**Background**

A maker of network storage units needs a hot-swap tray that carries one 3.5-inch or 2.5-inch drive in a front bay. Office users change drives while the unit runs. The tray sells with a mid-priced unit, so cost matters but feel counts too. Volume is 100,000 a year.

**Goals**

- Seat and unplug the drive without tools, with at most 25 N by hand.
- Release with one finger: at most 12 N and 3 mm. A handle then presents itself with at least 20 mm of finger room.
- A user-set lock holds against 30 N on the release.
- Shut, the front holds a 40 N pull. Open, the handle bears 25 N at its end.
- Earth the tray before the connector mates.
- Show the host's two status lights on the front.
- Pass air for a 10 W drive at 15 K rise, losing at most 5 Pa at the front.
- Empty mass at most 180 g.

**Constraints**

- Drives to SFF-8301 and SFF-8201, up to 650 g. The connector takes 45 N over its last 4 mm.
- Bays are 110 mm apart. Each opening is 27.4 mm high and runs from 52.2 mm left to 54.5 mm right of the large drive's centreline (±0.1).
- The left wall has a slot 3.7 to 11.5 mm behind the cage's front edge, 3 mm deep and 16 mm high, at mid-height.
- Side rails start 35 mm behind that edge, undersides 20 mm above the bay floor.
- A seated drive has its connector end 169 mm behind the edge and its underside 0.75 mm above the floor. Small drives share the large drive's right side and connector end.
- Two LEDs face forward 160.5 mm behind the edge, 52.9 mm right of centre, 2.4 and 12.2 mm up.
- The unit's door leaves 12 mm in front of the cage.
- Indoor use. Plastic parts above 4 g must be UL 94 V-0.
- The maker moulds plastics and presses sheet metal. Moulds may have two side slides at most; assembly is by hand.

## Design

Positions are in mm: x from the drive's centreline, y backward from the front of the pan, z up from the bay floor. The cage's front edge is at y = -15.5.

## What the bay leaves free

The drive is 101.6 wide, so its left side is only 1.4 from the bay wall. On the right there is 3.7. Below the drive there is 0.75. These three gaps settle the layout. The connector's 45 N exceeds the 25 N allowed by hand, so the front must multiply force.

## Design decisions

1. **A thin steel pan carries the drive.** A moulded tray with 1.5 walls does not fit the 1.4 gap. Steel DC01 of 0.6 does: the left wall lies from 51.3 to 51.9, with 0.5 to the drive and 0.3 to the bay. The floor is 0.6 steel plus 0.15 polyester film, which uses exactly 0.75 and insulates the drive's circuit board.

2. **Dimples locate the large drive.** The walls stand 102.6 apart, and dimples 0.4 high bring that to 101.8, or 0.2 of total play on a nominal drive. The widest that SFF-8301 allows, 101.85, spreads the walls by 0.05. The same dimples sink the side screws' heads, which would otherwise scrape the bay. The floor has countersunk holes for both drive sizes, with the small drive's pattern offset to the right. The small drive's screws are M3 x 3 and enter it by 3 - 0.75 = 2.25. At 4 long they would enter by 3.25, while SFF-8201 assures only 2.5.

3. **A long lever seats and unplugs the drive.** A fixed handle would need the full 45 N. A lever half as long would have enough force, but its end would spring out only 36 × sin 25° = 15, short of the 20 asked. The chosen lever reaches 72.8 from a vertical pin at the left, beside the bay's slot.
   - Shutting it swings a claw into the slot. The claw's arm is at most 14, so 45 N needs 45 × 14 / 72.8 = 9 N by hand.
   - Opening it from 25° to 45° presses a heel on the cage's edge. With a straight pull at 45°, the hand needs 45 × 12.8 / 51.5 = 11 N.
   - The claw draws the tray in by about 4.5 and the heel moves it out by about 4.4, both more than the connector's 4.
   - At 25° the claw has swung back inside the bay wall's line, so the tray can pass the mouth.

4. **A torsion spring presents the handle.** Ten turns of 0.6 wire on the pin are wound 90° when the lever is shut. The rate is about 10.7 N mm per radian, which gives 17 N mm. The lever opens until its heel meets the cage at 25°, where its end is 72.8 × sin 25° = 31 out.

5. **The latch moves sideways.** A hook fixed to the push button would move along the lever's own opening direction and could not hold it. So the button carries a wedge that pushes a separate catch aside on a 45° ramp. A 2.5 stroke gives a 2.5 throw, which clears the hook's 1.4 overlap by 1.1. The lever's hook meets the same ramp when it shuts, so it latches without the button. The button is PA6 and the catch acetal, so they slide dry.

6. **The lock blocks the button.** An acetal slider in the lever moves 2 and puts a bolt 1.2 into the button's hollow. The button then stops after 0.5, with 0.9 of hook still engaged. If the lock is set while the lever is open, a ramp on the bolt pushes it off as the lever shuts.

7. **Light travels through pipes on the right.** LEDs in the tray would need a contact that the host does not offer. The right side has room for a 2.0 channel outside the pan wall and a 0.4 stainless cover, whose face is at 54.3. Two polycarbonate pipes run there, above and below the side screws. Two sprung tongues on the cover stand 0.5 proud, as much as the tray's nominal side play, and take it up. In the widest bay 0.2 remains, so the pips must grow if samples rattle.

8. **Spring leaves earth the tray first.** A stainless strip of 0.1 has one leaf on top and one on the right. They stand 0.5 and 0.6 proud of the nominal opening. The top leaf touches about 7.8 before the tray is home, ahead of the connector's last 4. Current passes to a galvanised shield, then to the pan and the drive screws.

9. **Air goes through the handle.** The lever is a frame round a 16 high opening. Four ducts in the bezel lead to 44 holes in the shield, about 764 mm² in all.

## Making it at 100,000 a year

- **Pan, side cover, shield, EMI spring:** progressive dies. Each has one sheet thickness, and the shield's webs are 1.2 in 0.8 sheet.
- **Film:** adhesive-backed polyester, cut with a steel-rule die.
- **Bezel and lever:** PC-ABS V0 with 0.6° draft on most walls and cored thick places. Each mould uses both permitted slides: claw pocket and pin hole in the bezel, claw throat and pin hole in the lever.
- **Button, catch, slider, light pipes:** moulds without slides. The pipes need polished cavities and gates far from their ends.
- **Pivot pin:** cold-headed, knurled and zinc plated.
- **Lever spring and catch spring:** coiled stainless wire.
- **Bought:** two M2 clinch standoffs, two M2 x 2.5 cover screws, four 2.2 x 9.5 tapping screws, four 6-32 x 4 and four M3 x 3 drive screws.

## Assembly, from the pan forwards

1. Clinch the standoffs into the right wall and stick the film to the floor.
2. Lay in the light pipes and screw the side cover over them.
3. Put the button into the bezel from behind, then the catch with its spring. Push EMI spring and shield onto the bezel's pegs; they shut the catch in.
4. Slide this front over the pipes' tips and drive four screws through the pan's ears.
5. Slide the lever spring into the bezel's knuckle, add the lever in its open position, and press in the pin from below.
6. Snap the slider into the lever. Bag the drive screws with the tray.

## Check against the brief

| Target | Verdict |
|---|---|
| Hand force 25 N | Met: about 11 N at worst, before friction |
| Release 3 mm | Met: 2.5 |
| Release 12 N | To be tested; the catch spring is meant to give 2.3 N at full stroke, but its coils and free length aren't in the model yet, and friction adds to it |
| Finger room 20 mm | Missed behind the hook: its tip is 17 before the bezel's face, though the lever's end clears the face by 31 and the button by 20.6. The hook must be shorter or the lever spring open further |
| Locked release, 30 N | To be tested; the bolt sees about 4 MPa in bending |
| Shut front, 40 N pull | To be tested; the claw's reaction adds to the pull, so the hook takes 40 × (72.8 + 14) / 67.2 = 52 N, about 38 MPa in the catch's neck |
| Open handle, 25 N | To be tested; estimated 27 MPa, with corners near 42 against a yield of about 55 |
| Earth before mating | Met: contact about 7.8 before home |
| Two lights shown | Met in layout; brightness to be tested |
| Front loss 5 Pa | To be tested; 0.6 l/s through an estimated 400 mm² of straight passage is 1.5 m/s, a dynamic head of 1.4 Pa |
| Empty mass 180 g | Met: 147 g |
| Fit in bay and rails | Met for a tray at nominal size: at the bay's tightest, 0.2 at the left wall and 0.1 at the side cover; 0.2 under the rails. The tray's own tolerances must still be added up against these |
| Drive of 650 g | To be tested in the hand; in the bay the pan's floor lies on the bay floor |
| 12 mm before the cage | Met: 10.5, at button and slider |
| SFF hole patterns | Met: from the connector end, 41.28 and 117.48 below and 28.5 and 130.1 at the sides for large drives, 14 and 90.6 for small |
| V-0 above 4 g | Met: bezel, lever and button are V-0 grades; the other plastic parts are lighter |
| Two slides per mould | Met |
| Mid-range cost | Not costed; piece and tool prices must be worked out before release |
| Feel | To be judged on first samples |
| Indoor use | Met in materials: sheet parts, pin and springs are zinc-coated or stainless |

Weak spots that stay open:

- The catch spring returns the button through the ramp with a modest margin over friction. First samples must prove it.
- The grille opens only about 22% of the front, which is meant for one drive in an office unit, not a dense datacentre rack; the front-loss test has to confirm it.
- The shield has a notch 10 high for the light pipes, its largest breach. An EMC test of the whole unit must show whether it has to be narrowed.

design.py (build123d, millimetres) builds the pieces and their assembly, and ends with product, the parts list, where each made piece names the folder of its shop programs. Its other words: bodies: what moves as one, the first standing still; joins: how the copies of a body hold; joints: a tree, each at 0 in the pose drawn; after: joints that move first; holds_by: the pair that keeps a setting, or hand, or load; flexible: thin and springy; stops: copies that meet at the end of a range; followers: pushed along until they touch; springs: their two ends; order: each copy with the way it comes from, and how far; show: about six seconds of the product at work; beside: lies by the product; part_of: the larger machine; limbs: a latch, tab or flap that bends as part of its piece; carries: the load of its use; yearly: how many are made in a year; spec: the ratings, loads, sizes and flows of such a product; tools: tool points with their payload.

FILE: design.py
"""Hot-swap tray for one 3.5-inch or 2.5-inch drive, with ejector lever, release button and slide lock."""
from math import asin, atan2, cos, degrees, hypot, radians, sin, tan

from build123d import *


# Drives: SFF-8301 (3.5 inch, 6-32 UNC) and SFF-8201 (2.5 inch, M3), measured from the connector end
DRIVE_END, DRIVE_W, SMALL_W = 153.5, 101.6, 69.85
SIDE_YS = (DRIVE_END - 28.5, DRIVE_END - 130.1)
LARGE_HOLES = [(side * 95.25 / 2, DRIVE_END - y) for side in (-1, 1) for y in (41.28, 117.48)]
SMALL_HOLES = [((DRIVE_W - SMALL_W + side * 61.72) / 2, DRIVE_END - y) for side in (-1, 1) for y in (14, 90.6)]
LARGE_SINK, SMALL_SINK, CONE, RIM = (3.8, 5.3), (3.7, 5.2), 120, 0.05  # hole and countersink, in which thin flat heads lie flush
LARGE_SCREW, SMALL_SCREW = (3.5, 5.1, 4), (3, 5, 3)  # thread, head, length

# Pan and film
PAN_T, PAN_R, PAN_IN, PAN_L, FILM_T = 0.6, 0.4, 51.3, 145, 0.15
PAN_OUT, PAN_BEND, RELIEF = PAN_IN + PAN_T, PAN_R + PAN_T, 0.6
SIDE_Z = PAN_T + FILM_T + 6.35
WALL_H, EAR_H, EAR_X, TAIL = 17.5, 25, 42.5, (128, 15.5)
SLOPE = (4, 17)  # where the walls fall from the ears
HUMP_YS, HUMP_L, HUMP_H, HUMP_SLOT = (39, 110), 35, 2.3, (20, 1.6)
VENT_D, VENT_PITCH, VENT_Y, VENT_ROWS = 8, (15.3, 13), 137, 10
VENTS = [((i - 2.5 + row % 2 / 2) * VENT_PITCH[0], VENT_Y - row * VENT_PITCH[1]) for row in range(VENT_ROWS) for i in range(6 - row % 2)]
PORT_YS, PORT_Z, PORT, PORT_PITCH = (69.5, 134), 8.5, (3, 4), 4.4  # pairs of windows in the left wall
PAD_HOLE, PAD_D, PAD_H = 4.2, 5.5, 0.4  # the side holes are dimpled: the dimple sinks the head and bears on the drive
STANDOFF_YS, STANDOFF = (76, 139), (2, 3.2, 2)  # thread, barrel and length of the side cover's standoffs
FILM_X, FILM_YS, FILM_HOLE, FILM_NOTCH = 50.5, (4, 144.5), 3.4, (12, 4.5)

# Side cover and light pipes. The host's two lamps stand off its backplane, to 1 from the pipes' ends.
SHEET_T, SHEET_R, PIPE_ROOM = 0.4, 0.5, 2
COVER_X, COVER_YS, COVER_ZS = PAN_OUT + PIPE_ROOM, (-2.5, 144.5), (1.2, 13.6, 24)  # foot, run and peak of the web
DIMPLE_D, DIMPLE_H = 4.6, COVER_X - PAN_IN - STANDOFF[2]
COVER_SCREW = (STANDOFF[0], 4, 2.5, 0.5)  # thread, head, length, head's height
ACCESS_D, SPACER_Y, SPACER = 6.2, 88.5, (4.5, 0.6)
TONGUE_YS, TONGUE, TONGUE_SLIT, PIP = (48, 100), (14, 5), 0.8, (1.5, 0.5)
KEY_XS, KEY_ZS = (45.4, 47.4), (1, 1.8)  # head and half widths of the tab that keys the cover's front into the shield
GUARD_W, GUARD_L, GUARD_ANGLE = 5.6, 4.5, 35  # the cover's turned-in end leads into the bay and stands between the lamps
PIPE_W, PIPE_H, PIPE_TIP, PIPE_R = 1.8, 2.4, 1.1, 8
LAMP_X, LAMP_Z = 50.7, 3.2
LOWER_PIPE, UPPER_PIPE = (2.4, 19, -LAMP_Z), (12.2, 14, LAMP_Z)  # height of the run, where it climbs, window
PIPE_END, PEG_Y, PEG_D, RIB = COVER_YS[1] - 0.5, 4, 1.5, (1.5, 1.2)

# Front. Its pieces are drawn about the middle of its height.
HALF, LEFT, RIGHT, SEAM = 13.5, -51.4, 54.4, 32
FOIL_T, FOIL_R, SHIELD_T, SHIELD_R = 0.1, 0.6, 0.8, 0.65
FRONT, RECESS, FACE, BACK = -25.5, -20.5, -15.5, -SHIELD_T - FOIL_T
WALL, PLAY, DRAFT, CORNER, EDGE = 1.5, 0.2, 0.6, 1.5, 0.5
WINDOW_XS, WINDOW_Z, PANEL_Z, GRILLE_Z, GRILLE_BOW = (-45.8, 47), 8, 6, 7.2, 1
NECK_XS, NECK_Z, ROOM_Z = (-50.5, 53.2), 12.5, 11
DUCT_XS = (-31.5, -17, -1.5, 14.5, 26.7)  # middles of the walls between the ducts
SCREWS = [(-47.8, -9.4), (-47.8, 9.4), (46, -5.1), (46, 5.1)]
PEGS = [(-46, 0), (41, 7)]  # on the bezel's back: they line up EMI spring and shield, and the first the pan too
PILOT_D, PILOT_Y, CLEAR_D = 1.85, -9.8, 2.4
FLANGE_Y, NOTCH_XS, NOTCH_W = -3.5, (-32, 30.5), 5
MESH_COLUMNS, MESH_ROWS, MESH_PITCH, MESH_WEB = (3, 3, 3, 2), 4, 5.5, 1.2  # the shield's vents, duct by duct
LEAF = [(-4.2, 0), (-9, 1.8), (-13.1, 1.2), (-14.4, 0), (-14.9, 0)]  # depth and rise of both EMI leaves
LEAF_XS, LEAF_Y, LEAF_TABS, TAB_W, LEG_ZS = (-48, 46), -12.6, (-27.5, 25.5), 5.5, (6, 10.5)
SLOT_X, SLOT_PITCH, SLOT_W, SLOT_YS, WIDE_SLOT_XS = -41, 8.7, 3.8, (-2.2, -7.4), (28, 39.5)

# Lever, pin and lever spring. The maker's own bays stand 110 apart. A bay's left wall, at x = -52.2, has its front edge at y = -15.5
# and a slot from y = -11.8 to -4. The claw draws the tray home by 4.5 on the slot; the spring opens the lever by 25 degrees, and from
# there the heel levers the tray out by 4.4 on the wall's edge. The lever's end swings out by 1.5, its heel as far as the shut claw.
PIVOT, OPEN, PIN_D, PIN_FIT, PIN_L, PIN_HEAD = (-41, -16.8), 45, 2.5, 0.02, 20, (4, 0.8)
LEVER_Y, SLANT_X, BACK_SLOPE = FACE - PLAY, -49.4, 24  # the lever's left end slants in front and falls away behind
HUB_R, BOSS_R, ROOT_Z, PIN_Z, POCKET_X, POCKET_Y = PIVOT[1] - RECESS, 3.2, WINDOW_Z + WALL, 9.8, PIVOT[0] + 1.3, -12
ARM_X, ARM_Z, LEDGE_X, HEEL_X, CLAW_X, CLAW_YS = -51, 7, -44.3, -54.3, -55, (-11.8, -8.3)
BAR_XS, HOOK_XS, HOOK_ZS, HOOK_YS = (15.5, 27.4), (21.8, 24.8, 26.9), (2.8, 1.9), (-7.7, -4.9)
WIRE, COIL_R, COIL_PITCH, COILS, PRELOAD = 0.6, 1.8, 0.65, 10, 90
COIL_AT = (*PIVOT, HALF - COILS * COIL_PITCH / 2)
LEG_LS, SEAT, SEAT_Z = (8.3, 4.4), COIL_R + WIRE / 2 + PLAY, 3.9  # both legs bear SEAT behind the pin

# Button, catch and lock slider
BUTTON_XS, BUTTON_Z, BUTTON_Y, STROKE, SKIN = (27.8, 42.6), 4.7, -26, 2.5, 1.3
PLATE_YS, PLATE_Z, LUG_XS, LUG_Y = (-3, -1.1), 6.1, (33, 37.5), -7
NOSE_X, NOSE_Y, NOSE_Z, NECK, WEDGE_XS, RAMP = 25.5, HOOK_YS[0] - PLAY, 1.8, (30, 33.8), (30.6, 31.8), 45
THROW = STROKE * tan(radians(RAMP))  # of the catch
SPRING_Y, SPRING_D, SPRING_WIRE, SPRING_L = -5.3, 3.6, 0.35, 14
SLIDER_XS, SLIDER_Z, SLIDER_Y, TRAVEL = (16.5, 25.3), 4.5, RECESS - 0.1, 2
LEG_XS, LEG_Z, BARB, BOLT_X, BOLT_Y, BOLT_Z, BOLT_GAP = (17.1, 23.5), 3.4, 0.6, 27, -23.6, 2.6, 0.5
POST_X, POST_Y, POST_Z, POST, BEAD_D, CLICK = 19.4, -12, 0.2, (2, 1), 1.35, 0.45  # the slider's detent

SILVER = [(73, 22, -30), (78, 19, 8), (83.3, 19, 15), (85, 25.5, 45)]
BLACK = [(65, -10.5, -3), (70.2, -10, 10), (75, -8, 20), (78.5, -4, 38)]


def front_plane(y):
    """Sketches in x and z; its normal points to the front."""
    return Plane.XZ.offset(-y)


def block(xs, zs, ys, draft=DRAFT, radius=0):
    """A drafted block: xs by zs (or +-zs) at the first y, narrowing toward the second."""
    zs = zs if isinstance(zs, tuple) else (-zs, zs)
    width, height, depth = (abs(b - a) for a, b in (xs, zs, ys))
    with BuildPart() as part:
        with BuildSketch():
            Rectangle(width, height)
        extrude(amount=depth, taper=draft)
        if radius:
            fillet([e for e in part.edges() if abs(e.tangent_at(0).Z) > 0.5], radius)
    return Plane((sum(xs) / 2, ys[0], sum(zs) / 2), x_dir=(1, 0, 0), z_dir=(0, ys[1] - ys[0], 0)) * part.part


def pair(xs, zs, ys):
    """A drafted block and its mirror image below the middle."""
    return [block(xs, (side * zs[0], side * zs[1]), ys) for side in (1, -1)]


def outline(*corners):
    """A polygon; a corner's third figure is its radius."""
    with BuildSketch() as sketch:
        with BuildLine():
            Polyline([corner[:2] for corner in corners], close=True)
        make_face()
        for u, v, radius in [corner for corner in corners if len(corner) == 3]:
            fillet(sketch.vertices().sort_by_distance((u, v, 0))[0], radius)
    return sketch.sketch if sketch.face().normal_at().Z > 0 else Sketch([-sketch.face()])


def rectangle(us, vs, radius=0):
    return outline(*[(u, v, radius) if radius else (u, v) for u, v in zip((us[0], us[1], us[1], us[0]), (vs[0], vs[0], vs[1], vs[1]))])


def prism(shape, plane, ends, draft=0):
    """A sketch on a plane, extruded between two offsets from it."""
    with BuildPart() as part:
        with BuildSketch(plane.offset(ends[0])):
            add(shape)
        extrude(amount=ends[1] - ends[0], taper=draft)
    return part.part


def strip(points, thickness, radius):
    """The section of bent stock, from the corners of its middle line and the inner radius."""
    with BuildSketch() as sketch:
        with BuildLine() as line:
            FilletPolyline(*points, radius=radius + thickness / 2)
        trace(line.line, line_width=thickness)
    return sketch.sketch


def rod(diameter, plane, ends, draft=0):
    with BuildSketch() as sketch:
        Circle(diameter / 2)
    return prism(sketch.sketch, plane, ends, draft)


def emboss(x, y, flat, height):
    """One face of a round emboss in a side wall: a cone of 45 degrees that rises along x."""
    with BuildPart(Plane((x, y, SIDE_Z), z_dir=(height, 0, 0))) as cone:
        Cone(flat / 2 + abs(height), flat / 2, abs(height), align=(Align.CENTER, Align.CENTER, Align.MIN))
    return cone.part


def front_holes():
    """For the bezel's screws and pegs."""
    with BuildSketch() as sketch:
        for places, diameter in ((SCREWS, CLEAR_D), (PEGS, PEG_D + PLAY)):
            with Locations(places):
                Circle(diameter / 2)
    return sketch.sketch


def wall_outline():
    """A side wall: it falls from the ear, has two slotted guide humps, and tapers to lead into the bay."""
    low = PAN_BEND + RELIEF
    with BuildSketch() as sketch:
        add(outline((low, PAN_BEND), (PAN_L, PAN_BEND), (PAN_L, TAIL[1], 1), (TAIL[0], WALL_H), (SLOPE[1], WALL_H, 5),
                    (SLOPE[0], EAR_H, 3), (PAN_BEND, EAR_H), (PAN_BEND, low), (low, low, 0.4)))
        for y in HUMP_YS:
            with BuildLine():
                ends = (y - HUMP_L / 2, WALL_H), (y + HUMP_L / 2, WALL_H)
                ThreePointArc(ends[0], (y, WALL_H + HUMP_H), ends[1])
                Line(*ends)
            make_face()
        with Locations([(y, WALL_H - 0.4) for y in HUMP_YS]):
            SlotOverall(*HUMP_SLOT, mode=Mode.SUBTRACT)
    return sketch.sketch


def make_pan():
    middle, low = PAN_IN + PAN_T / 2, PAN_BEND + RELIEF
    with BuildPart() as pan:
        channel = [(-middle, PAN_BEND + 0.5), (-middle, PAN_T / 2), (middle, PAN_T / 2), (middle, PAN_BEND + 0.5)]
        add(prism(strip(channel, PAN_T, PAN_R), Plane.XZ, (-low, -PAN_L)))
        lip = PAN_OUT - low - 1
        add(prism(outline((-lip, 0, 0.5), (lip, 0, 0.5), (lip, low), (-lip, low)), Plane.XY, (0, PAN_T)))  # it bears on the shield
        for side in (-1, 1):
            add(prism(wall_outline(), Plane.YZ, (side * PAN_IN, side * PAN_OUT)))
            ear = [(side * middle, low), (side * middle, PAN_T / 2), (side * EAR_X, PAN_T / 2)]
            add(prism(strip(ear, PAN_T, PAN_R), Plane.XY, (low, EAR_H)))
            for y in SIDE_YS:
                add(emboss(side * PAN_IN, y, PAD_D, -side * PAD_H))
                add(emboss(side * PAN_OUT, y, PAD_D, -side * PAD_H), mode=Mode.SUBTRACT)
        with Locations([Plane((0, y, SIDE_Z), z_dir=(1, 0, 0)) for y in SIDE_YS]):
            Hole(PAD_HOLE / 2)
        fillet([e for e in pan.edges().filter_by(Axis.Y) if abs(abs(e.center().X) - EAR_X) < 0.01], 1)
        with BuildSketch():
            with Locations(VENTS):
                Circle(VENT_D / 2)
        extrude(amount=PAN_T, mode=Mode.SUBTRACT)
        for holes, (hole, sink) in ((LARGE_HOLES, LARGE_SINK), (SMALL_HOLES, SMALL_SINK)):
            with Locations([Plane((x, y, 0), z_dir=(0, 0, -1)) for x, y in holes]):
                CounterSinkHole(hole / 2, sink / 2, PAN_T, CONE)
        with BuildSketch(front_plane(0)):
            with Locations((0, HALF)):
                add(front_holes())
        extrude(amount=-PAN_T, mode=Mode.SUBTRACT)
        with BuildSketch(Plane.YZ.offset(-PAN_OUT)):
            with Locations([(y, PORT_Z) for y in PORT_YS]), GridLocations(PORT_PITCH, 0, 2, 1):
                RectangleRounded(*PORT, 0.4)
        extrude(amount=PAN_T, mode=Mode.SUBTRACT)
        with BuildSketch(Plane.YZ.offset(PAN_IN)):
            with Locations([(y, SIDE_Z) for y in STANDOFF_YS]):
                Circle(STANDOFF[1] / 2)
            with Locations((PEG_Y, HALF - LAMP_Z), (PEG_Y, HALF + LAMP_Z)):
                Circle((PEG_D + PLAY) / 2)
        extrude(amount=PAN_T, mode=Mode.SUBTRACT)
    return pan.part


def make_film():
    with BuildPart() as film:
        with BuildSketch():
            add(rectangle((-FILM_X, FILM_X), FILM_YS, 1))
            with Locations(VENTS):
                Circle(VENT_D / 2, mode=Mode.SUBTRACT)
            with Locations(SMALL_HOLES[:2]):
                Circle(FILM_HOLE / 2, mode=Mode.SUBTRACT)
            with Locations([(FILM_X if x > 0 else -FILM_X, y) for x, y in LARGE_HOLES + SMALL_HOLES[2:]]):
                SlotOverall(*FILM_NOTCH, mode=Mode.SUBTRACT)
        extrude(amount=FILM_T)
    return film.part


def cover_embosses():
    """y, flat diameter and outward height: screw dimples, the spacer between the pipes, the tongues' pips."""
    return [*[(y, DIMPLE_D, -DIMPLE_H) for y in STANDOFF_YS], (SPACER_Y, SPACER[0], -SPACER[1]), *[(y + TONGUE[1] / 2, *PIP) for y in TONGUE_YS]]


def key_outline(play=0):
    (tip, shoulder), (neck, head) = KEY_XS, KEY_ZS
    half = [(tip - play, head + play, 0.4), (shoulder + play, head + play, 0.3), (shoulder + play, neck + play, 0.3), (RIGHT + 1, neck + play)]
    return outline(*half, *[(x, -z, *radius) for x, z, *radius in reversed(half)])


def make_side_cover():
    (y0, y1), (foot, run, peak) = COVER_YS, COVER_ZS
    top, knee = Vector(COVER_X, SLOPE[0] - 2, peak), Vector(COVER_X, SLOPE[1], run)
    lip = strip([(-SHEET_T / 2, -1), (-SHEET_T / 2, SHEET_R + SHEET_T / 2), (PIPE_ROOM - 0.1, SHEET_R + SHEET_T / 2)], SHEET_T, SHEET_R)
    middle, notch = COVER_X + SHEET_T / 2, KEY_ZS[0] + TONGUE_SLIT
    key = strip([(middle, 2), (middle, -SHIELD_T / 2), (KEY_XS[0], -SHIELD_T / 2)], SHEET_T, SHEET_R)
    guard = strip([(middle, y1), (middle, y1 + 1), Vector(middle, y1 + 1) + Vector(0, GUARD_L).rotate(Axis.Z, GUARD_ANGLE)], SHEET_T, SHEET_R)
    with BuildPart() as cover:
        with BuildSketch(Plane.YZ.offset(COVER_X)):
            add(outline((y0, foot, 2), (y1, foot, 1), (y1, run, 1), (knee.Y, run), (top.Y, peak, 2), (y0, peak, 2)))
            add(rectangle((y0 - 1, 1), (HALF - notch, HALF + notch), 0.4), mode=Mode.SUBTRACT)
            with Locations([(y, SIDE_Z) for y in SIDE_YS]):
                Circle(ACCESS_D / 2, mode=Mode.SUBTRACT)
            for y in TONGUE_YS:
                for grow, mode in ((TONGUE_SLIT, Mode.SUBTRACT), (0, Mode.ADD)):
                    half = TONGUE[1] / 2 + grow
                    add(outline((y - grow, SIDE_Z - half, 2 + grow), (y + TONGUE[0], SIDE_Z - half),
                                (y + TONGUE[0], SIDE_Z + half), (y - grow, SIDE_Z + half, 2 + grow)), mode=mode)
        extrude(amount=SHEET_T)
        add(prism(key, Plane.XY, (0, 2 * HALF)) & prism(key_outline(), Plane.XZ.shift_origin((0, 0, HALF)), (-2, 2)))
        add(prism(guard, Plane.XY, (SIDE_Z - GUARD_W / 2, SIDE_Z + GUARD_W / 2)))
        fillet(cover.edges().filter_by(lambda edge: edge.length < 1).group_by(Axis.Y)[-1], 1)
        for start, end in ((top, knee), (knee, Vector(COVER_X, y1, run)), (Vector(COVER_X, y1, foot), Vector(COVER_X, 0, foot))):
            add(prism(lip, Plane(start, x_dir=(-1, 0, 0), z_dir=end - start), (1.5, (end - start).length - 1.5)))
        for y, d, h in cover_embosses():
            add(emboss(COVER_X + SHEET_T * (h > 0), y, d, h))
            add(emboss(COVER_X + SHEET_T * (h < 0), y, d, h), mode=Mode.SUBTRACT)
        with Locations([Plane((COVER_X, y, SIDE_Z), z_dir=(1, 0, 0)) for y in STANDOFF_YS]):
            Hole(CLEAR_D / 2)
    return cover.part


def pipe_plan():
    """The middle line of both pipes from above: from the host's lamps along the wall, then inward to the windows."""
    x = PAN_OUT + PIPE_ROOM / 2
    return [(x, PIPE_END), (x, -3), (LAMP_X, FACE + 2), (LAMP_X, FRONT + WALL + 0.4)]


def light_pipe(run, climb, lamp):
    z, shoulder = HALF + lamp, pipe_plan()[-1][1]
    with BuildPart() as pipe:
        add(prism(strip([(PIPE_END, run), (climb, run), (PEG_Y + 3, z), (FRONT, z)], PIPE_H, PIPE_R), Plane.YZ, (LAMP_X - PIPE_W, RIGHT)))
        add(prism(strip(pipe_plan(), PIPE_W, PIPE_R), Plane.XY, (0, 2 * HALF)), mode=Mode.INTERSECT)
        add(prism(rectangle((FRONT + 0.3, shoulder), (z - PIPE_H / 2, z + PIPE_H / 2)), Plane.YZ, (LAMP_X - PIPE_TIP / 2, LAMP_X + PIPE_TIP / 2)))
        add(rod(PEG_D, Plane((0, PEG_Y, z), z_dir=(1, 0, 0)), (PAN_IN - 0.4, PAN_OUT + 0.5)))
        side, lip = (1, COVER_ZS[1]) if run > SIDE_Z else (-1, COVER_ZS[0])
        for y in STANDOFF_YS:  # ribs that fit between a standoff and the cover's lip
            rib = rectangle((y - RIB[0] / 2, y + RIB[0] / 2), (SIDE_Z + side * (STANDOFF[1] / 2 + 0.1), lip + side * (SHEET_R - 0.1)))
            add(prism(rib, Plane.YZ, (PAN_OUT + 0.1, PAN_OUT + 0.1 + RIB[1])))
    return pipe.part


def make_lower_light_pipe():
    return light_pipe(*LOWER_PIPE)


def make_upper_light_pipe():
    return light_pipe(*UPPER_PIPE)


def make_shield():
    top, foot = HALF - SHIELD_T / 2, -HALF + 0.3
    with BuildPart() as shield:
        add(prism(strip([(-SHIELD_T / 2, foot), (-SHIELD_T / 2, top), (FLANGE_Y, top)], SHIELD_T, SHIELD_R), Plane.YZ, (-PAN_OUT, PAN_OUT)))
        fillet(shield.edges().filter_by(Axis.Y).group_by(Axis.Z)[0], 1)
        with BuildSketch(front_plane(0)):
            for a, b, columns in zip(DUCT_XS, DUCT_XS[1:], MESH_COLUMNS):
                with Locations(((a + b) / 2, 0)), GridLocations((b - a) / columns, MESH_PITCH, columns, MESH_ROWS):
                    RectangleRounded((b - a) / columns - MESH_WEB, MESH_PITCH - MESH_WEB, 0.5)
            add([front_holes(), key_outline(0.15)])
            add(rectangle((LAMP_X - WALL, RIGHT), (-5, 5), 0.5))  # the light pipes pass here
        extrude(amount=SHIELD_T, mode=Mode.SUBTRACT)
        with BuildSketch(Plane.XY.offset(HALF)):
            with Locations([(x, FLANGE_Y) for x in NOTCH_XS]):
                RectangleRounded(NOTCH_W, 2.6, 1.2)
        extrude(amount=-SHIELD_T, mode=Mode.SUBTRACT)
    return shield.part

def make_emi_spring():
    web_y, top, side = BACK + FOIL_T / 2, NECK_Z + FOIL_T / 2, NECK_XS[1] + FOIL_T / 2
    web_z, web_x = top - 1.5, side - 1.5
    with BuildPart() as spring:
        add(prism(rectangle((NECK_XS[0], web_x), (-NECK_Z, web_z), 0.5), front_plane(BACK), (0, -FOIL_T)))
        add(prism(strip([(web_y, web_z - 1), (web_y, top), *[(y, top + rise) for y, rise in LEAF]], FOIL_T, FOIL_R), Plane.YZ, LEAF_XS))
        add(prism(strip([(web_x - 1, web_y), (side, web_y), *[(side + rise, y) for y, rise in LEAF[1:]]], FOIL_T, FOIL_R), Plane.XY, (-LEG_ZS[1], LEG_ZS[1])))
        with BuildSketch(Plane.XY.offset(NECK_Z - 0.1)):  # the top leaf's tabs and slots
            add(rectangle(LEAF_XS, (FRONT, LEAF_Y + 2)))
            add(rectangle(LEAF_XS, (LEAF_Y, 0), 1.2), mode=Mode.SUBTRACT)
            with Locations([(x, LEAF_Y) for x in LEAF_TABS]):
                Rectangle(TAB_W, 10, mode=Mode.SUBTRACT)
            with Locations([(SLOT_X + i * SLOT_PITCH, sum(SLOT_YS) / 2) for i in range(8)]):
                RectangleRounded(SLOT_W, SLOT_YS[0] - SLOT_YS[1], 0.4)
            add(rectangle(WIDE_SLOT_XS, SLOT_YS, 0.4))
        extrude(amount=3, mode=Mode.SUBTRACT)
        with BuildSketch(Plane.YZ.offset(LAMP_X - WALL)):  # the side leaf's tabs, and its window for the light pipes
            add(rectangle((FRONT, LEAF_Y), (-LEG_ZS[0], LEG_ZS[0]), 0.4))
            add(rectangle((SLOT_YS[1], 1), (-LEG_ZS[0], LEG_ZS[0]), 0.4))
        extrude(amount=8, mode=Mode.SUBTRACT)
        with BuildSketch(front_plane(BACK)):
            add(rectangle((DUCT_XS[0], DUCT_XS[-1]), (-10.5, 10.5), 1))
            add(front_holes())
        extrude(amount=-FOIL_T, mode=Mode.SUBTRACT)
    return spring.part


def slope(x):
    """The point at x on the sloping back of the lever's left end."""
    return x, LEVER_Y - (PIVOT[0] - x) * tan(radians(BACK_SLOPE))


def swung(point, angle=OPEN):
    """Where a point of the lever lies when it is open."""
    return tuple(Vector(PIVOT) + (Vector(point) - Vector(PIVOT)).rotate(Axis.Z, -angle))[:2]


def button_body(play=0, end=PLATE_YS[0] - STROKE):
    return block((BUTTON_XS[0] - play, BUTTON_XS[1] + play), BUTTON_Z + play, (BUTTON_Y, end), -DRAFT, 0.8 + play)


def bezel_front_pockets():  # the slope that stops the lever, and room for its bosses and for the EMI leaf's tabs
    stop = outline(swung(slope(PIVOT[0])), swung(slope(CLAW_X)), (CLAW_X, FRONT))
    notches = pair((LEFT - 1, PIVOT[0] + HUB_R + PLAY), (PANEL_Z, ROOT_Z + 1), (FACE, POCKET_Y))
    return [*[prism(stop, Plane.XY, (side * ARM_Z, side * HALF)) for side in (1, -1)],
            *[notch.fillet(1.2, notch.faces().sort_by(Axis.Y)[-1].edges()) for notch in notches],
            *[block((x - TAB_W / 2 - 0.5, x + TAB_W / 2 + 0.5), (ROOM_Z - 1, HALF), (FACE, LEAF_Y + 0.5)) for x in LEAF_TABS]]


def bezel_side_pockets():  # room for the claw round the knuckle, and a slot in it that holds the wound lever spring on the pin's axis
    (px, py), back, end = PIVOT, BACK - 1.3, PIVOT[0] + LEG_LS[0] + PLAY
    claw = outline((LEFT, FRONT), (px, FRONT), (px, py + HUB_R), (POCKET_X, py + HUB_R, 1), (POCKET_X, back, 1), (LEFT, back + 0.15))
    spring = outline((LEFT, py - SEAT - 0.2), (end, py - SEAT), (end, py + SEAT), (POCKET_X, py + SEAT + 0.1), (POCKET_X, CLAW_YS[1]), (LEFT, CLAW_YS[1]))
    claw, spring = (prism(plan, Plane.XY, (-HALF, HALF)) & prism(outline((LEFT, -z - 0.15), (x, -z, 1), (x, z, 1), (LEFT, z + 0.15)), Plane.XZ, (0, -FRONT))
                    for plan, z, x in ((claw, ARM_Z + PLAY, POCKET_X + 0.1), (spring, SEAT_Z, end + 0.5)))
    return [claw - rod(2 * HUB_R, Plane(PIVOT), (-HALF, HALF)), spring]


def bezel_back_pockets():  # all that opens to the back
    face, recess, front = FACE + WALL, RECESS + WALL, FRONT + WALL
    knuckle, behind = DUCT_XS[0] - WALL / 2, POCKET_Y + WALL
    seat, lamp = NECK[1] + SPRING_L, (LAMP_X - 1.4, LAMP_X + 1.4)
    ducts = [(a + WALL / 2, b - WALL / 2) for a, b in zip(DUCT_XS, DUCT_XS[1:])]
    return [
        *[block((x, knuckle), zs, (BACK, y)) for x, y in ((POCKET_X + 2, behind), (PIVOT[0] + HUB_R + WALL, PIVOT[1] + SEAT + WALL))
          for zs in (PANEL_Z - 1, (PANEL_Z + 1, ROOM_Z), (-PANEL_Z - 1, -ROOM_Z))],  # coring behind the knuckle, round two ribs that carry it
        *pair((SCREWS[0][0] + 2.5, knuckle), (ARM_Z + PLAY + WALL, ROOM_Z), (BACK, behind)),
        *[block(xs, z, (BACK, y)) for xs in ducts for z, y in ((ROOM_Z, face), (WINDOW_Z, FACE))],  # air ducts
        block((ducts[2][0], ducts[3][1]), ROOM_Z, (BACK, FACE + 4)),  # the third also feeds the one behind the lever's cross bar
        button_body(PLAY, BACK),  # the button's guide, and the grooves that stop its lugs
        block((LUG_XS[0] - 0.3, LUG_XS[1] + 0.3), PLATE_Z + PLAY, (BACK, LUG_Y)),
        block((HOOK_XS[0], BUTTON_XS[0] + 1), HOOK_ZS[1] + 0.4, (BACK, FACE)),  # way of the lever's hook
        block((BUTTON_XS[0] - 0.5, BUTTON_XS[1] + 0.5), PLATE_Z + PLAY, (BACK, PLATE_YS[0] - 0.1)),  # the catch's track
        block((BUTTON_XS[1], seat), SPRING_D / 2 + PLAY, (BACK, SPRING_Y - SPRING_D / 2 - PLAY)),  # the catch spring's seat
        block((BUTTON_XS[1] + 1.7, seat - 1.2), SPRING_D / 2 + PLAY, (BACK, recess)),
        *pair((DUCT_XS[-1] + WALL / 2, NECK_XS[1] - WALL), (PLATE_Z + PLAY + WALL, ROOM_Z), (BACK, face)),  # coring of the nose
        *pair((SEAM + WALL, NECK_XS[1] - WALL), (PLATE_Z + PLAY + WALL, ROOM_Z), (BACK, recess)),
        *pair((SEAM + WALL, NECK_XS[1] - WALL), (WINDOW_Z + 1.2, ROOM_Z), (BACK, front)),
        *pair(lamp, (WALL / 2, PLATE_Z), (BACK, front)),  # light channels, with a rib between them
        *[block((LAMP_X - 1.1, LAMP_X + 1.1), (z - 1.8, z + 1.8), (front, front - 0.9), 30) for z in (LAMP_Z, -LAMP_Z)],  # funnels for the pipes' tips
        *pair((LAMP_X, RIGHT), (WALL / 2, PLATE_Z), (BACK, FACE)),
        *[rod(PILOT_D, Plane((x, 0, z), z_dir=(0, 1, 0)), (BACK, recess if x > 0 else PILOT_Y), DRAFT) for x, z in SCREWS]]


def pin_hole(diameter):
    return rod(diameter, Plane(PIVOT), (-HALF, PIN_L - PIN_Z + PLAY)) + rod(PIN_HEAD[0] + 2 * PLAY, Plane(PIVOT), (-HALF, -PIN_Z))


def window_mouth():
    """The bevel round the long opening in lever and nose."""
    return block((WINDOW_XS[0] - EDGE, WINDOW_XS[1] + EDGE), WINDOW_Z + EDGE, (FRONT, FRONT + 2 * EDGE), 45, 0.8 + EDGE)


def make_bezel():
    with BuildPart() as bezel:
        add(block((SEAM + PLAY, RIGHT), HALF, (FACE, FRONT), 1))  # nose
        fillet([e for e in bezel.edges() if e.center().X > RIGHT - 1 and abs(e.tangent_at(0).Y) > 0.9], CORNER)
        chamfer(bezel.faces().sort_by(Axis.Y)[0].edges(), EDGE)
        add([block((SEAM - 2, WINDOW_XS[1]), WINDOW_Z, (FRONT, RECESS), 1, 0.8), window_mouth()], mode=Mode.SUBTRACT)
        add(block(NECK_XS, NECK_Z, (FACE, BACK)))
        chamfer(bezel.faces().sort_by(Axis.Y)[-1].edges(), EDGE)
        for xs in ((NECK_XS[0], LEAF_XS[0] - 1.2), (LEAF_XS[1] + 0.6, NECK_XS[1] - 1)):  # rims beside the EMI leaf
            add(block(xs, HALF, (FACE, FLANGE_Y - 0.3)))
        add(block((PIVOT[0] - HUB_R - 0.3, DUCT_XS[0] + WALL / 2), PANEL_Z, (FACE, RECESS)))  # knuckle
        radius = (GRILLE_Z ** 2 + GRILLE_BOW ** 2) / (2 * GRILLE_BOW)
        bow = rod(2 * radius, Plane.YZ.shift_origin((0, RECESS + radius, 0)), (LEFT, RIGHT))
        add([block((x - 0.9, x + 0.9), GRILLE_Z, (FACE, FRONT)) & bow for x in DUCT_XS[1:3]])  # grille ribs
        add(block((BUTTON_XS[0] + 0.1, BUTTON_XS[1] + WALL), BUTTON_Z + WALL, (FACE, FRONT + 1)))  # collar round the button
        add(bezel_front_pockets() + bezel_side_pockets() + bezel_back_pockets(), mode=Mode.SUBTRACT)
        add([rod(PEG_D, Plane((x, 0, z), z_dir=(0, 1, 0)), (BACK, PAN_T + 0.4), 1) for x, z in PEGS])
        with BuildSketch(front_plane(FRONT)):
            with Locations((LAMP_X, LAMP_Z), (LAMP_X, -LAMP_Z)):
                Rectangle(PIPE_TIP + 0.3, PIPE_H + 0.3)
        extrude(amount=-WALL, mode=Mode.SUBTRACT)
        add(pin_hole(PIN_D - PIN_FIT), mode=Mode.SUBTRACT)
    return bezel.part


def lever_window():
    """It ends on the ledge that the lever spring presses on."""
    return block((WINDOW_XS[0], RIGHT), WINDOW_Z, (FRONT, PIVOT[1] + SEAT), 1, 0.8)


def boss_column():
    """The plan of both bosses, which a gusset and a web tie to the arm."""
    (px, py), foot = PIVOT, SLANT_X + WALL
    plan = outline(slope(foot), (px - 1.3, py + BOSS_R, 3), (px + BOSS_R, py + BOSS_R, 2.1), (px + BOSS_R - 0.1, RECESS), (foot, RECESS))
    web = rectangle((WINDOW_XS[0], LEDGE_X), (RECESS, py + SEAT + 0.5))
    return prism(plan, Plane.XY, (-HALF, HALF)) + prism(web, Plane.XY, (0.2 - ARM_Z, ARM_Z - 0.2))


def arm_cores():
    return pair((ARM_X + WALL, WINDOW_XS[0] - WALL), (0.6, ARM_Z - WALL), (CLAW_YS[1], FRONT + 3))


def detent_slot():
    return block((POST_X - 1.4, POST_X + TRAVEL + 1.4), (POST_Z - POST[1] - 0.7, POST_Z + BEAD_D - 0.2), (RECESS, POST_Y + 0.3))


def hook_waist():
    return block((HOOK_XS[0], SEAM), HOOK_ZS[1], (RECESS, 0))


def make_lever():
    (px, py), (hook_y, tip_y), (stem, neck, barb), bead_x = PIVOT, HOOK_YS, HOOK_XS, POST_X + TRAVEL / 2
    slot_xs = (LEG_XS[0] - 0.05, LEG_XS[1] + TRAVEL + 0.05)
    corner, slant = Vector(slope(LEFT)), Vector(SLANT_X, FRONT)
    with BuildPart() as lever:
        add(block((CLAW_X, SEAM - PLAY), HALF, (LEVER_Y, FRONT), 1))
        split(bisect_by=Plane(slant, z_dir=(corner - slant).cross(Vector(0, 0, 1))))
        fillet([e for e in lever.edges() if e.center().X < SLANT_X and abs(e.tangent_at(0).Y) > 0.8], CORNER)
        chamfer(lever.faces().sort_by(Axis.Y)[0].edges(), EDGE)
        add(prism(outline(slope(px), slope(CLAW_X), (CLAW_X, LEVER_Y)), Plane.XY, (-HALF, HALF)), mode=Mode.SUBTRACT)
        arm = outline((LEDGE_X, FRONT + WALL), (LEDGE_X, py + SEAT + 1.3), (ARM_X + 1.7, CLAW_YS[1]), (CLAW_X + 3, CLAW_YS[1], 1),
                      (CLAW_X, CLAW_YS[0] + 1.2, 0.6), (CLAW_X, CLAW_YS[0] + 0.05, 0.3), (ARM_X, CLAW_YS[0], 0.6), (*slope(ARM_X), 0.6),
                      (*slope(HEEL_X), 0.5), (HEEL_X + 0.8, slope(HEEL_X)[1] - 1.4, 0.5), (SLANT_X, FRONT + WALL))
        for end in (0, FRONT):  # the arm, with claw and heel
            add(prism(arm, Plane.XY, (-HALF, HALF)) & block((CLAW_X - 1, px), ARM_Z, (corner.Y, end)))
        add([lever_window(), window_mouth(), *arm_cores()], mode=Mode.SUBTRACT)
        add([boss_column() & waist for waist in pair((LEFT, SEAM), (PANEL_Z + PLAY, ROOT_Z + 0.5), (py + HUB_R, FRONT))])  # bosses for the pin
        add(pin_hole(PIN_D + PLAY), mode=Mode.SUBTRACT)
        add(block(BAR_XS, WINDOW_Z + 0.5, (LEVER_Y, RECESS)))  # cross bar
        hook = outline((stem, LEVER_Y), (neck + 0.1, LEVER_Y), (neck + 0.2, hook_y), (barb, hook_y), (barb, hook_y + 0.6),
                       (barb - (tip_y - hook_y - 0.6), tip_y), (stem, tip_y))
        lead_in = outline((RECESS, -HOOK_ZS[1]), (hook_y + 0.4, -HOOK_ZS[1]), (tip_y, -0.8), (tip_y, 0.8), (hook_y + 0.4, HOOK_ZS[1]), (RECESS, HOOK_ZS[1]))
        add(prism(hook, Plane.XY, (-HALF, HALF)) & hook_waist() & prism(lead_in, Plane.YZ, (0, SEAM)))  # its taper lifts a drooping lever
        add(block((stem, neck), HOOK_ZS[0], (LEVER_Y, hook_y + 0.4)))
        notch = outline((neck, RECESS), (SEAM, RECESS), (SEAM, LEVER_Y), (neck + 0.1, LEVER_Y))
        add(prism(notch, Plane.XY, (-HALF, HALF)) & hook_waist(), mode=Mode.SUBTRACT)
        add(pair(slot_xs, (LEG_Z - 0.5, SLIDER_Z + 0.15), (RECESS, LEVER_Y)), mode=Mode.SUBTRACT)  # the slider's slots
        add(block((bead_x - 1.4, neck - 1), (POST_Z, LEG_Z - 0.8), (LEVER_Y, POST_Y)))  # the detent's finger and its bead
        add(detent_slot(), mode=Mode.SUBTRACT)
        add(rod(BEAD_D, Plane((bead_x, POST_Y, POST_Z + BEAD_D - CLICK), z_dir=(0, -1, 0)), (0, BEAD_D)))
        cells = (SLANT_X + 0.5, *DUCT_XS[:-1], SEAM - WALL)
        for a, b in zip(cells, cells[1:]):  # the rails are cored from behind
            add(pair((a + 0.5, b - 0.5), (ROOT_Z, HALF - WALL), (py + HUB_R, FRONT + WALL)), mode=Mode.SUBTRACT)
        add(pair((BAR_XS[0] + WALL, BAR_XS[1] - WALL), (SLIDER_Z + 1.8, HALF - WALL), (LEVER_Y, RECESS + WALL)), mode=Mode.SUBTRACT)
    return lever.part


def make_pivot_pin():  # headed, with a knurl that grips the bezel's knuckle
    with BuildPart() as pin:
        with BuildSketch(Plane.XZ):
            add(outline((0, -PIN_HEAD[1]), (PIN_HEAD[0] / 2, -PIN_HEAD[1], 0.3), (PIN_HEAD[0] / 2, 0), (PIN_D / 2, 0),
                        (PIN_D / 2, PIN_L - 0.7), (PIN_D / 2 - 0.4, PIN_L), (0, PIN_L)))
        revolve(axis=Axis.Z)
    return pin.part


def spring_angle():
    """How far the coil is wound between its legs, and how far the fixed leg is spread to reach its seat."""
    outer = COIL_R + WIRE / 2
    fixed, moving = (degrees(asin(SEAT / hypot(outer, leg)) - atan2(outer, leg)) for leg in LEG_LS)
    return 360 * COILS - fixed - moving, fixed


def spring_path():
    """The torsion spring's wire, about the pin: a leg in the bezel's slot, the coil, and a leg on the lever's ledge."""
    wound, spread = spring_angle()
    coil = Helix(COIL_PITCH, wound / 360 * COIL_PITCH, COIL_R).rotate(Axis.Z, 90 + spread)
    with BuildLine() as path:
        Line(coil @ 0 + Vector(LEG_LS[0], 0).rotate(Axis.Z, spread), coil @ 0)
        add(coil)
        Line(coil @ 1, coil @ 1 - Vector(LEG_LS[1], 0).rotate(Axis.Z, spread + wound))
    return path.wire()


def make_lever_spring():
    path = spring_path()
    with BuildPart() as spring:
        with BuildSketch(Plane(path @ 0, z_dir=path % 0)):
            Circle(WIRE / 2)
        sweep(path=path, is_frenet=True)
    return spring.part


def ramp_y(x):
    """The face of the catch on which button and lever push it aside."""
    return NOSE_Y - 0.6 - (x - NOSE_X) / tan(radians(RAMP))


def make_button():
    (x0, x1), end, inner, floor = BUTTON_XS, PLATE_YS[0] - STROKE, BUTTON_Z - SKIN + 0.2, BOLT_Y - BOLT_GAP
    with BuildPart() as button:
        add(button_body())
        chamfer(button.faces().sort_by(Axis.Y)[0].edges(), EDGE)
        add(block(LUG_XS, PLATE_Z - PLAY, (end, LUG_Y)))
        for xs, y in (((x0 - 1, x1 - SKIN + 0.2), floor), ((x1 - 3, x1 + 1), SPRING_Y - 5)):
            add(block(xs, inner, (end, y)), mode=Mode.SUBTRACT)  # hollow, open at the left for bolt and catch, at the right for the spring
        a, b = WEDGE_XS
        wedge = outline((a - 0.1, floor), (b + 0.1, floor), (b, ramp_y(b)), (a + 0.3, ramp_y(a + 0.3)), (a, ramp_y(a + 0.3)))
        add(prism(wedge, Plane.XY, (-inner, inner)))
    return button.part


def make_catch():
    crest = WEDGE_XS[1] + 0.3
    with BuildPart() as catch:
        with BuildSketch():
            add(rectangle((BUTTON_XS[0] - 0.45, BUTTON_XS[1] + 0.45 - THROW), PLATE_YS))
        extrude(amount=PLATE_Z, both=True, taper=DRAFT)
        with BuildSketch():
            add(outline((NOSE_X, NOSE_Y), (NOSE_X, ramp_y(NOSE_X)), (crest, ramp_y(crest)), (NECK[1], ramp_y(crest), 0.4),
                        (NECK[1], PLATE_YS[1] - 1), (NECK[0], PLATE_YS[1] - 1), (NECK[0], NOSE_Y, 0.6)))
        extrude(amount=NOSE_Z, both=True)
        add(rod(SPRING_D - 1.2, Plane((NECK[1], SPRING_Y, 0), z_dir=(1, 0, 0)), (0, 5), 3))  # the spring's peg
    return catch.part


def make_catch_spring():
    with BuildPart() as spring:
        with BuildSketch():
            Circle(SPRING_D / 2)
            Circle(SPRING_D / 2 - SPRING_WIRE, mode=Mode.SUBTRACT)
        extrude(amount=SPRING_L)
    return spring.part


def leg_waist():
    return block(LEG_XS, HALF, (SLIDER_Y, FACE + 2))


def make_lock_slider():
    (x0, x1), top, barb = SLIDER_XS, FRONT + 0.3, LEVER_Y + PLAY
    with BuildPart() as slider:
        add(block(SLIDER_XS, SLIDER_Z, (SLIDER_Y, top), 1, 0.6))
        chamfer(slider.faces().sort_by(Axis.Y)[0].edges(), 0.3)
        add(block((x0, x0 + 2), SLIDER_Z, (SLIDER_Y, BUTTON_Y), 1, 0.6))  # grip rib
        bolt = outline((x1 - 1, SLIDER_Y), (x1, SLIDER_Y), (BOLT_X, BOLT_Y + 0.5), (BOLT_X, BOLT_Y), (x1 - 1, BOLT_Y))
        add(prism(bolt, Plane.XY, (-BOLT_Z, BOLT_Z)))  # on its ramp, shutting the lever pushes a set lock off
        add(block((x0 + 1.2, x1 - 1.2), LEG_Z, (SLIDER_Y, top + 1.2)), mode=Mode.SUBTRACT)
        for side in (1, -1):  # snap legs
            leg = [(SLIDER_Y, LEG_Z), (SLIDER_Y, SLIDER_Z - 0.1), (barb, SLIDER_Z), (barb, SLIDER_Z + BARB),
                   (barb + 0.5, SLIDER_Z + BARB), (barb + 1.7, SLIDER_Z - 0.3), (barb + 1.7, LEG_Z + 0.1)]
            add(prism(outline(*[(y, side * z) for y, z in leg]), Plane.YZ, SLIDER_XS) & leg_waist())
        with BuildSketch(front_plane(POST_Y)):  # detent post
            with Locations((POST_X, POST_Z)):
                Circle(BEAD_D / 2)
                Rectangle(*POST, align=(Align.CENTER, Align.MAX))
        extrude(amount=POST_Y - top - 1, taper=-DRAFT)
    return slider.part


def screw(profile, thread, top=0):
    """A cross-recessed screw from its half section."""
    with BuildPart() as part:
        with BuildSketch(Plane.XZ):
            add(outline(*profile))
        revolve(axis=Axis.Z)
        recess = outline((-0.45 * thread, top), (0.45 * thread, top), (0.1 * thread, top - thread / 2), (-0.1 * thread, top - thread / 2))
        add([prism(recess, plane, (-0.11 * thread, 0.11 * thread)) for plane in (Plane.XZ, Plane.YZ)], mode=Mode.SUBTRACT)
    return part.part


def shank(thread, length):
    return [(thread / 2, 0.2 - length), (thread / 2 - 0.2, -length), (0, -length)]


def drive_screw(thread, head, length):
    neck = RIM + (head - thread) / 2 / tan(radians(CONE / 2))
    return screw([(0, 0), (head / 2, 0), (head / 2, -RIM), (thread / 2, -neck), *shank(thread, length)], thread)


def make_large_drive_screw():
    return drive_screw(*LARGE_SCREW)


def make_small_drive_screw():
    return drive_screw(*SMALL_SCREW)


def make_standoff():  # self-clinching, M2 x 2; its flush head and the groove that the wall flows into are left out
    thread, barrel, length = STANDOFF
    with BuildPart() as standoff:
        with BuildSketch():
            Circle(barrel / 2)
            Circle(thread / 2, mode=Mode.SUBTRACT)
        extrude(amount=length)
    return standoff.part


def make_cover_screw():
    thread, head, length, height = COVER_SCREW
    return screw([(0, height), (head / 2, height, 0.3), (head / 2, 0), (thread / 2, 0), *shank(thread, length)], thread, height)


def make_bezel_screw():  # ISO 7049 ST2.2 x 9.5
    return screw([(0, 1.8), (2.1, 1.8, 0.9), (2.1, 0), (1.1, 0), (1.1, -7.7), (0.2, -9.5), (0, -9.5)], 2.2, 1.8)


def lying(x, y, heading, thread, head, length):
    tilt = atan2((head - thread) / 2, length - 0.2 - RIM)
    return Pos(x, y, head / 2 * cos(tilt) + RIM * sin(tilt)) * Rot(0, 0, heading) * Rot(90 - degrees(tilt), 0, 0)

if __name__ == "__main__":
    front, standoff = Pos(0, 0, HALF), make_standoff()
    silver, black, cover_screw, bezel_screw = make_large_drive_screw(), make_small_drive_screw(), make_cover_screw(), make_bezel_screw()
    assembly = Compound(children=[
        Location() * make_pan(),  # Pan-1
        *[Pos(PAN_IN, y, SIDE_Z) * Rot(0, 90, 0) * standoff for y in STANDOFF_YS],  # Standoff
        Pos(0, 0, PAN_T) * make_film(),  # Film-1
        Location() * make_lower_light_pipe(),  # Lower light pipe-1
        Location() * make_upper_light_pipe(),  # Upper light pipe-1
        Location() * make_side_cover(),  # Side cover-1
        *[Pos(COVER_X + SHEET_T - DIMPLE_H, y, SIDE_Z) * Rot(0, 90, 0) * cover_screw for y in STANDOFF_YS],  # Cover screw
        front * make_bezel(),  # Bezel-1
        front * make_lever(),  # Lever-1
        Pos(*PIVOT, HALF - PIN_Z) * make_pivot_pin(),  # Pivot pin-1
        Pos(COIL_AT) * make_lever_spring(),  # Lever spring-1
        front * make_lock_slider(),  # Lock slider-1
        front * make_button(),  # Button-1
        front * make_catch(),  # Catch-1
        Pos(NECK[1], SPRING_Y, HALF) * Rot(0, 90, 0) * make_catch_spring(),  # Catch spring-1
        front * make_emi_spring(),  # EMI spring-1
        front * make_shield(),  # Shield-1
        *[Pos(x, PAN_T, HALF + z) * Rot(-90, 0, 0) * bezel_screw for x, z in SCREWS],  # Bezel screw
        *[lying(*place, *LARGE_SCREW) * silver for place in SILVER],  # Large drive screw
        *[lying(*place, *SMALL_SCREW) * black for place in BLACK],  # Small drive screw
    ])


def copies(name, count):
    return [f"{name}-{i + 1}" for i in range(count)]


def male(sizes, pitch, under_head=0):
    return [{"male": True, "d": sizes[0], "pitch": pitch, "from": [0, 0, -under_head], "to": [0, 0, -sizes[2]]}]


SPRING_TIPS = [Vector(COIL_AT) + spring_path() @ end for end in (0, 1)]
LOOSE = copies("Large drive screw", len(SILVER)) + copies("Small drive screw", len(BLACK))
product = {
    "name": "Hot-swap drive tray",
    "yearly": 100000,
    "part_of": "network storage unit",
    "pieces": {
        "Pan": {"folder": "pan", "material": "steel DC01", "finish": "blackened steel"},  # zinc with a black passivate
        "Film": {"folder": "film", "material": "PET", "finish": "#9a9c98 plastic"},
        "Lower light pipe": {"folder": "lower_light_pipe", "material": "PC", "finish": "clear"},
        "Upper light pipe": {"folder": "upper_light_pipe", "material": "PC", "finish": "clear"},
        "Side cover": {"folder": "side_cover", "material": "stainless steel 304", "finish": "stainless steel"},  # quarter-hard strip, for its tongues
        "Bezel": {"folder": "bezel", "material": "PC-ABS V0", "finish": "#202022 plastic"},
        "Lever": {"folder": "lever", "material": "PC-ABS V0", "finish": "#202022 plastic"},
        "Pivot pin": {"folder": "pivot_pin", "material": "cold-heading steel C10C", "finish": "zinc steel"},
        "Lever spring": {"folder": "lever_spring", "material": "stainless spring steel 301", "finish": "stainless steel", "flexible": True},
        "Lock slider": {"folder": "lock_slider", "material": "acetal (POM)", "finish": "#262628 plastic"},
        "Button": {"folder": "button", "material": "PA6 V0", "finish": "#5a5b5f plastic"},  # it runs dry in the bezel and on the catch, which returns it
        "Catch": {"folder": "catch", "material": "acetal (POM)", "finish": "#262628 plastic"},
        "Catch spring": {"folder": "catch_spring", "material": "stainless steel 304", "finish": "stainless steel"},  # spring-hard wire
        "EMI spring": {"folder": "emi_spring", "material": "stainless spring steel 301", "finish": "stainless steel", "flexible": True},
        "Shield": {"folder": "shield", "material": "galvanised steel DX51D", "finish": "zinc steel"},
        "Bezel screw": {"bought": "TAPPING 2.2x9.5"},
        "Standoff": {"bought": "micro self-clinching standoff M2 x 2", "material": "stainless steel", "finish": "stainless steel",
                     "threads": [{"male": False, "d": STANDOFF[0], "pitch": 0.4, "from": [0, 0, STANDOFF[2]], "to": [0, 0, 0]}]},
        "Cover screw": {"bought": "wafer-head screw M2 x 2.5 with locking patch", "material": "steel", "finish": "zinc steel", "threads": male(COVER_SCREW, 0.4)},
        "Large drive screw": {"bought": "thin countersunk drive screw 6-32 UNC x 4", "material": "steel", "finish": "nickel", "threads": male(LARGE_SCREW, 0.794, 0.6)},
        "Small drive screw": {"bought": "thin countersunk drive screw M3 x 3", "material": "steel", "finish": "blackened steel", "threads": male(SMALL_SCREW, 0.5, 0.6)},
    },
    "beside": LOOSE,
    "bodies": {"tray": ["Pan-1"], "lever": ["Lever-1"], "slider": ["Lock slider-1"], "button": ["Button-1"], "catch": ["Catch-1"]},
    "joins": [["Film-1", "Pan-1", "glue"], ["Pivot pin-1", "Bezel-1", "press"], ["Lock slider-1", "Lever-1", "snap"],
              *[[name, "Pan-1", "press"] for name in copies("Standoff", 2)]],  # clinched, so held both ways
    "joints": [
        {"name": "button", "type": "slide", "on": "tray", "moves": "button", "at": [sum(BUTTON_XS) / 2, FACE, HALF], "axis": [0, 1, 0], "range": [0, STROKE]},
        {"name": "catch", "type": "slide", "on": "tray", "moves": "catch", "at": [NECK[1], sum(PLATE_YS) / 2, HALF], "axis": [1, 0, 0], "range": [0, THROW]},
        {"name": "lever", "type": "hinge", "on": "tray", "moves": "lever", "at": [*PIVOT, HALF], "axis": [0, 0, -1], "range": [0, OPEN],
         "after": {"button": STROKE}, "holds_by": ["Catch-1", "Lever-1"]},  # only opening takes the button: the hook latches by itself
        {"name": "lock", "type": "slide", "on": "lever", "moves": "slider", "at": [POST_X, RECESS, HALF], "axis": [1, 0, 0], "range": [0, TRAVEL],
         "holds_by": ["Lock slider-1", "Lever-1"]},  # when it is set, its bolt stops the button after BOLT_GAP
    ],
    "limbs": [{"name": "detent", "of": "Lock slider-1", "box": [[POST_X - 1.4, FRONT + WALL + 0.1, -1.5], [POST_X + 1.4, POST_Y + 0.5, 1.5]],
               "at": [POST_X, FRONT + WALL + 0.1, HALF], "axis": [-1, 0, 0], "range": [0, 3]}],
    "followers": [{"joint": "catch", "between": ["Catch-1", "Button-1", "Lever-1"], "toward": -1},
                  {"joint": "detent", "between": ["Lock slider-1", "Lever-1"], "toward": -1}],
    "stops": [{"joint": "lever", "at": OPEN, "between": ["Lever-1", "Bezel-1"]},
              {"joint": "button", "at": 0, "between": ["Button-1", "Bezel-1"]},
              {"joint": "button", "at": STROKE, "between": ["Button-1", "Catch-1"]},
              {"joint": "catch", "at": THROW, "between": ["Catch-1", "Bezel-1"]},
              *[{"joint": "lock", "at": at, "between": ["Lock slider-1", "Lever-1"]} for at in (0, TRAVEL)]],
    "springs": [{"copy": "Lever spring-1", "from": ["tray", SPRING_TIPS[0]], "to": ["lever", SPRING_TIPS[1]]},
                {"copy": "Catch spring-1", "from": ["catch", [NECK[1], SPRING_Y, HALF]], "to": ["tray", [NECK[1] + SPRING_L, SPRING_Y, HALF]]}],
    "order": [
        {"put": ["Pan-1"]},
        {"put": copies("Standoff", 2), "from": [-1, 0, 0], "travel": 10},
        {"put": ["Film-1"], "from": [0, 0, 1], "travel": 30},
        {"put": ["Lower light pipe-1", "Upper light pipe-1"], "from": [1, 0, 0], "travel": 10},
        {"put": ["Side cover-1"], "from": [1, 0, 0], "travel": 10},
        {"put": copies("Cover screw", 2), "from": [1, 0, 0], "travel": 10},
        {"group": "front", "steps": [
            {"put": ["Bezel-1"]},
            {"put": ["Button-1"], "from": [0, 1, 0], "travel": 30},
            {"group": "catch", "steps": [{"put": ["Catch-1"]}, {"put": ["Catch spring-1"], "from": [1, 0, 0], "travel": 10}]},
            {"put": ["@catch"], "from": [0, 1, 0], "travel": 20},
            {"put": ["EMI spring-1"], "from": [0, 1, 0], "travel": 20},
            {"put": ["Shield-1"], "from": [0, 1, 0], "travel": 10}]},
        {"put": ["@front"], "from": [0, -1, 0], "travel": 35},
        {"put": copies("Bezel screw", 4), "from": [0, 1, 0], "travel": 12},
        {"put": ["Lever spring-1"], "from": [-1, 0, 0], "travel": 25},
        {"put": ["Lever-1"], "path": [[-2, 0, 0], [0, -30, 0]]},  # it goes in open and winds the spring up as it is shut
        {"put": ["Pivot pin-1"], "from": [0, 0, -1], "travel": 25},
        {"put": ["Lock slider-1"], "from": [0, -1, 0], "travel": 15},
        *[{"put": [name], "from": [0, 0, 1], "travel": 10} for name in LOOSE],
    ],
    "show": [{"move": {"lock": TRAVEL}, "seconds": 0.5}, {"move": {"lock": 0}, "seconds": 0.5}, {"move": {"button": STROKE}, "seconds": 0.7},
             {"move": {"lever": 25}, "seconds": 0.4}, {"move": {"button": 0}, "seconds": 0.4}, {"move": {"lever": OPEN}, "seconds": 1},
             {"move": {"lever": 6}, "seconds": 1.2}, {"move": {"lever": 0}, "seconds": 1}],
    "carries": [{"on": ["Pan-1"], "newtons": 6.5}],  # a drive of 650 g
    "spec": {"grams": 147, "mates": [["Pan-1", "drive 3.5 bay"]],  # its floor also takes a 2.5-inch drive
             "swap": {"pull": [0, -1, 0], "grip": "Lever-1", "release": "button", "tools": False},
             "air": {"in": [0, -1, 0], "watts": 10, "rise": 15},
             "work": [{"drive": "button", "by": "finger", "out": "catch", "travel": THROW}],
             "loads": [{"joint": "lever", "newtons": 25}, {"on": "Button-1", "newtons": 30, "way": [0, 1, 0]},
                       {"on": "Lever-1", "newtons": 45, "way": [0, 1, 0], "at": [CLAW_X + 1.5, CLAW_YS[0], HALF]}]},
}
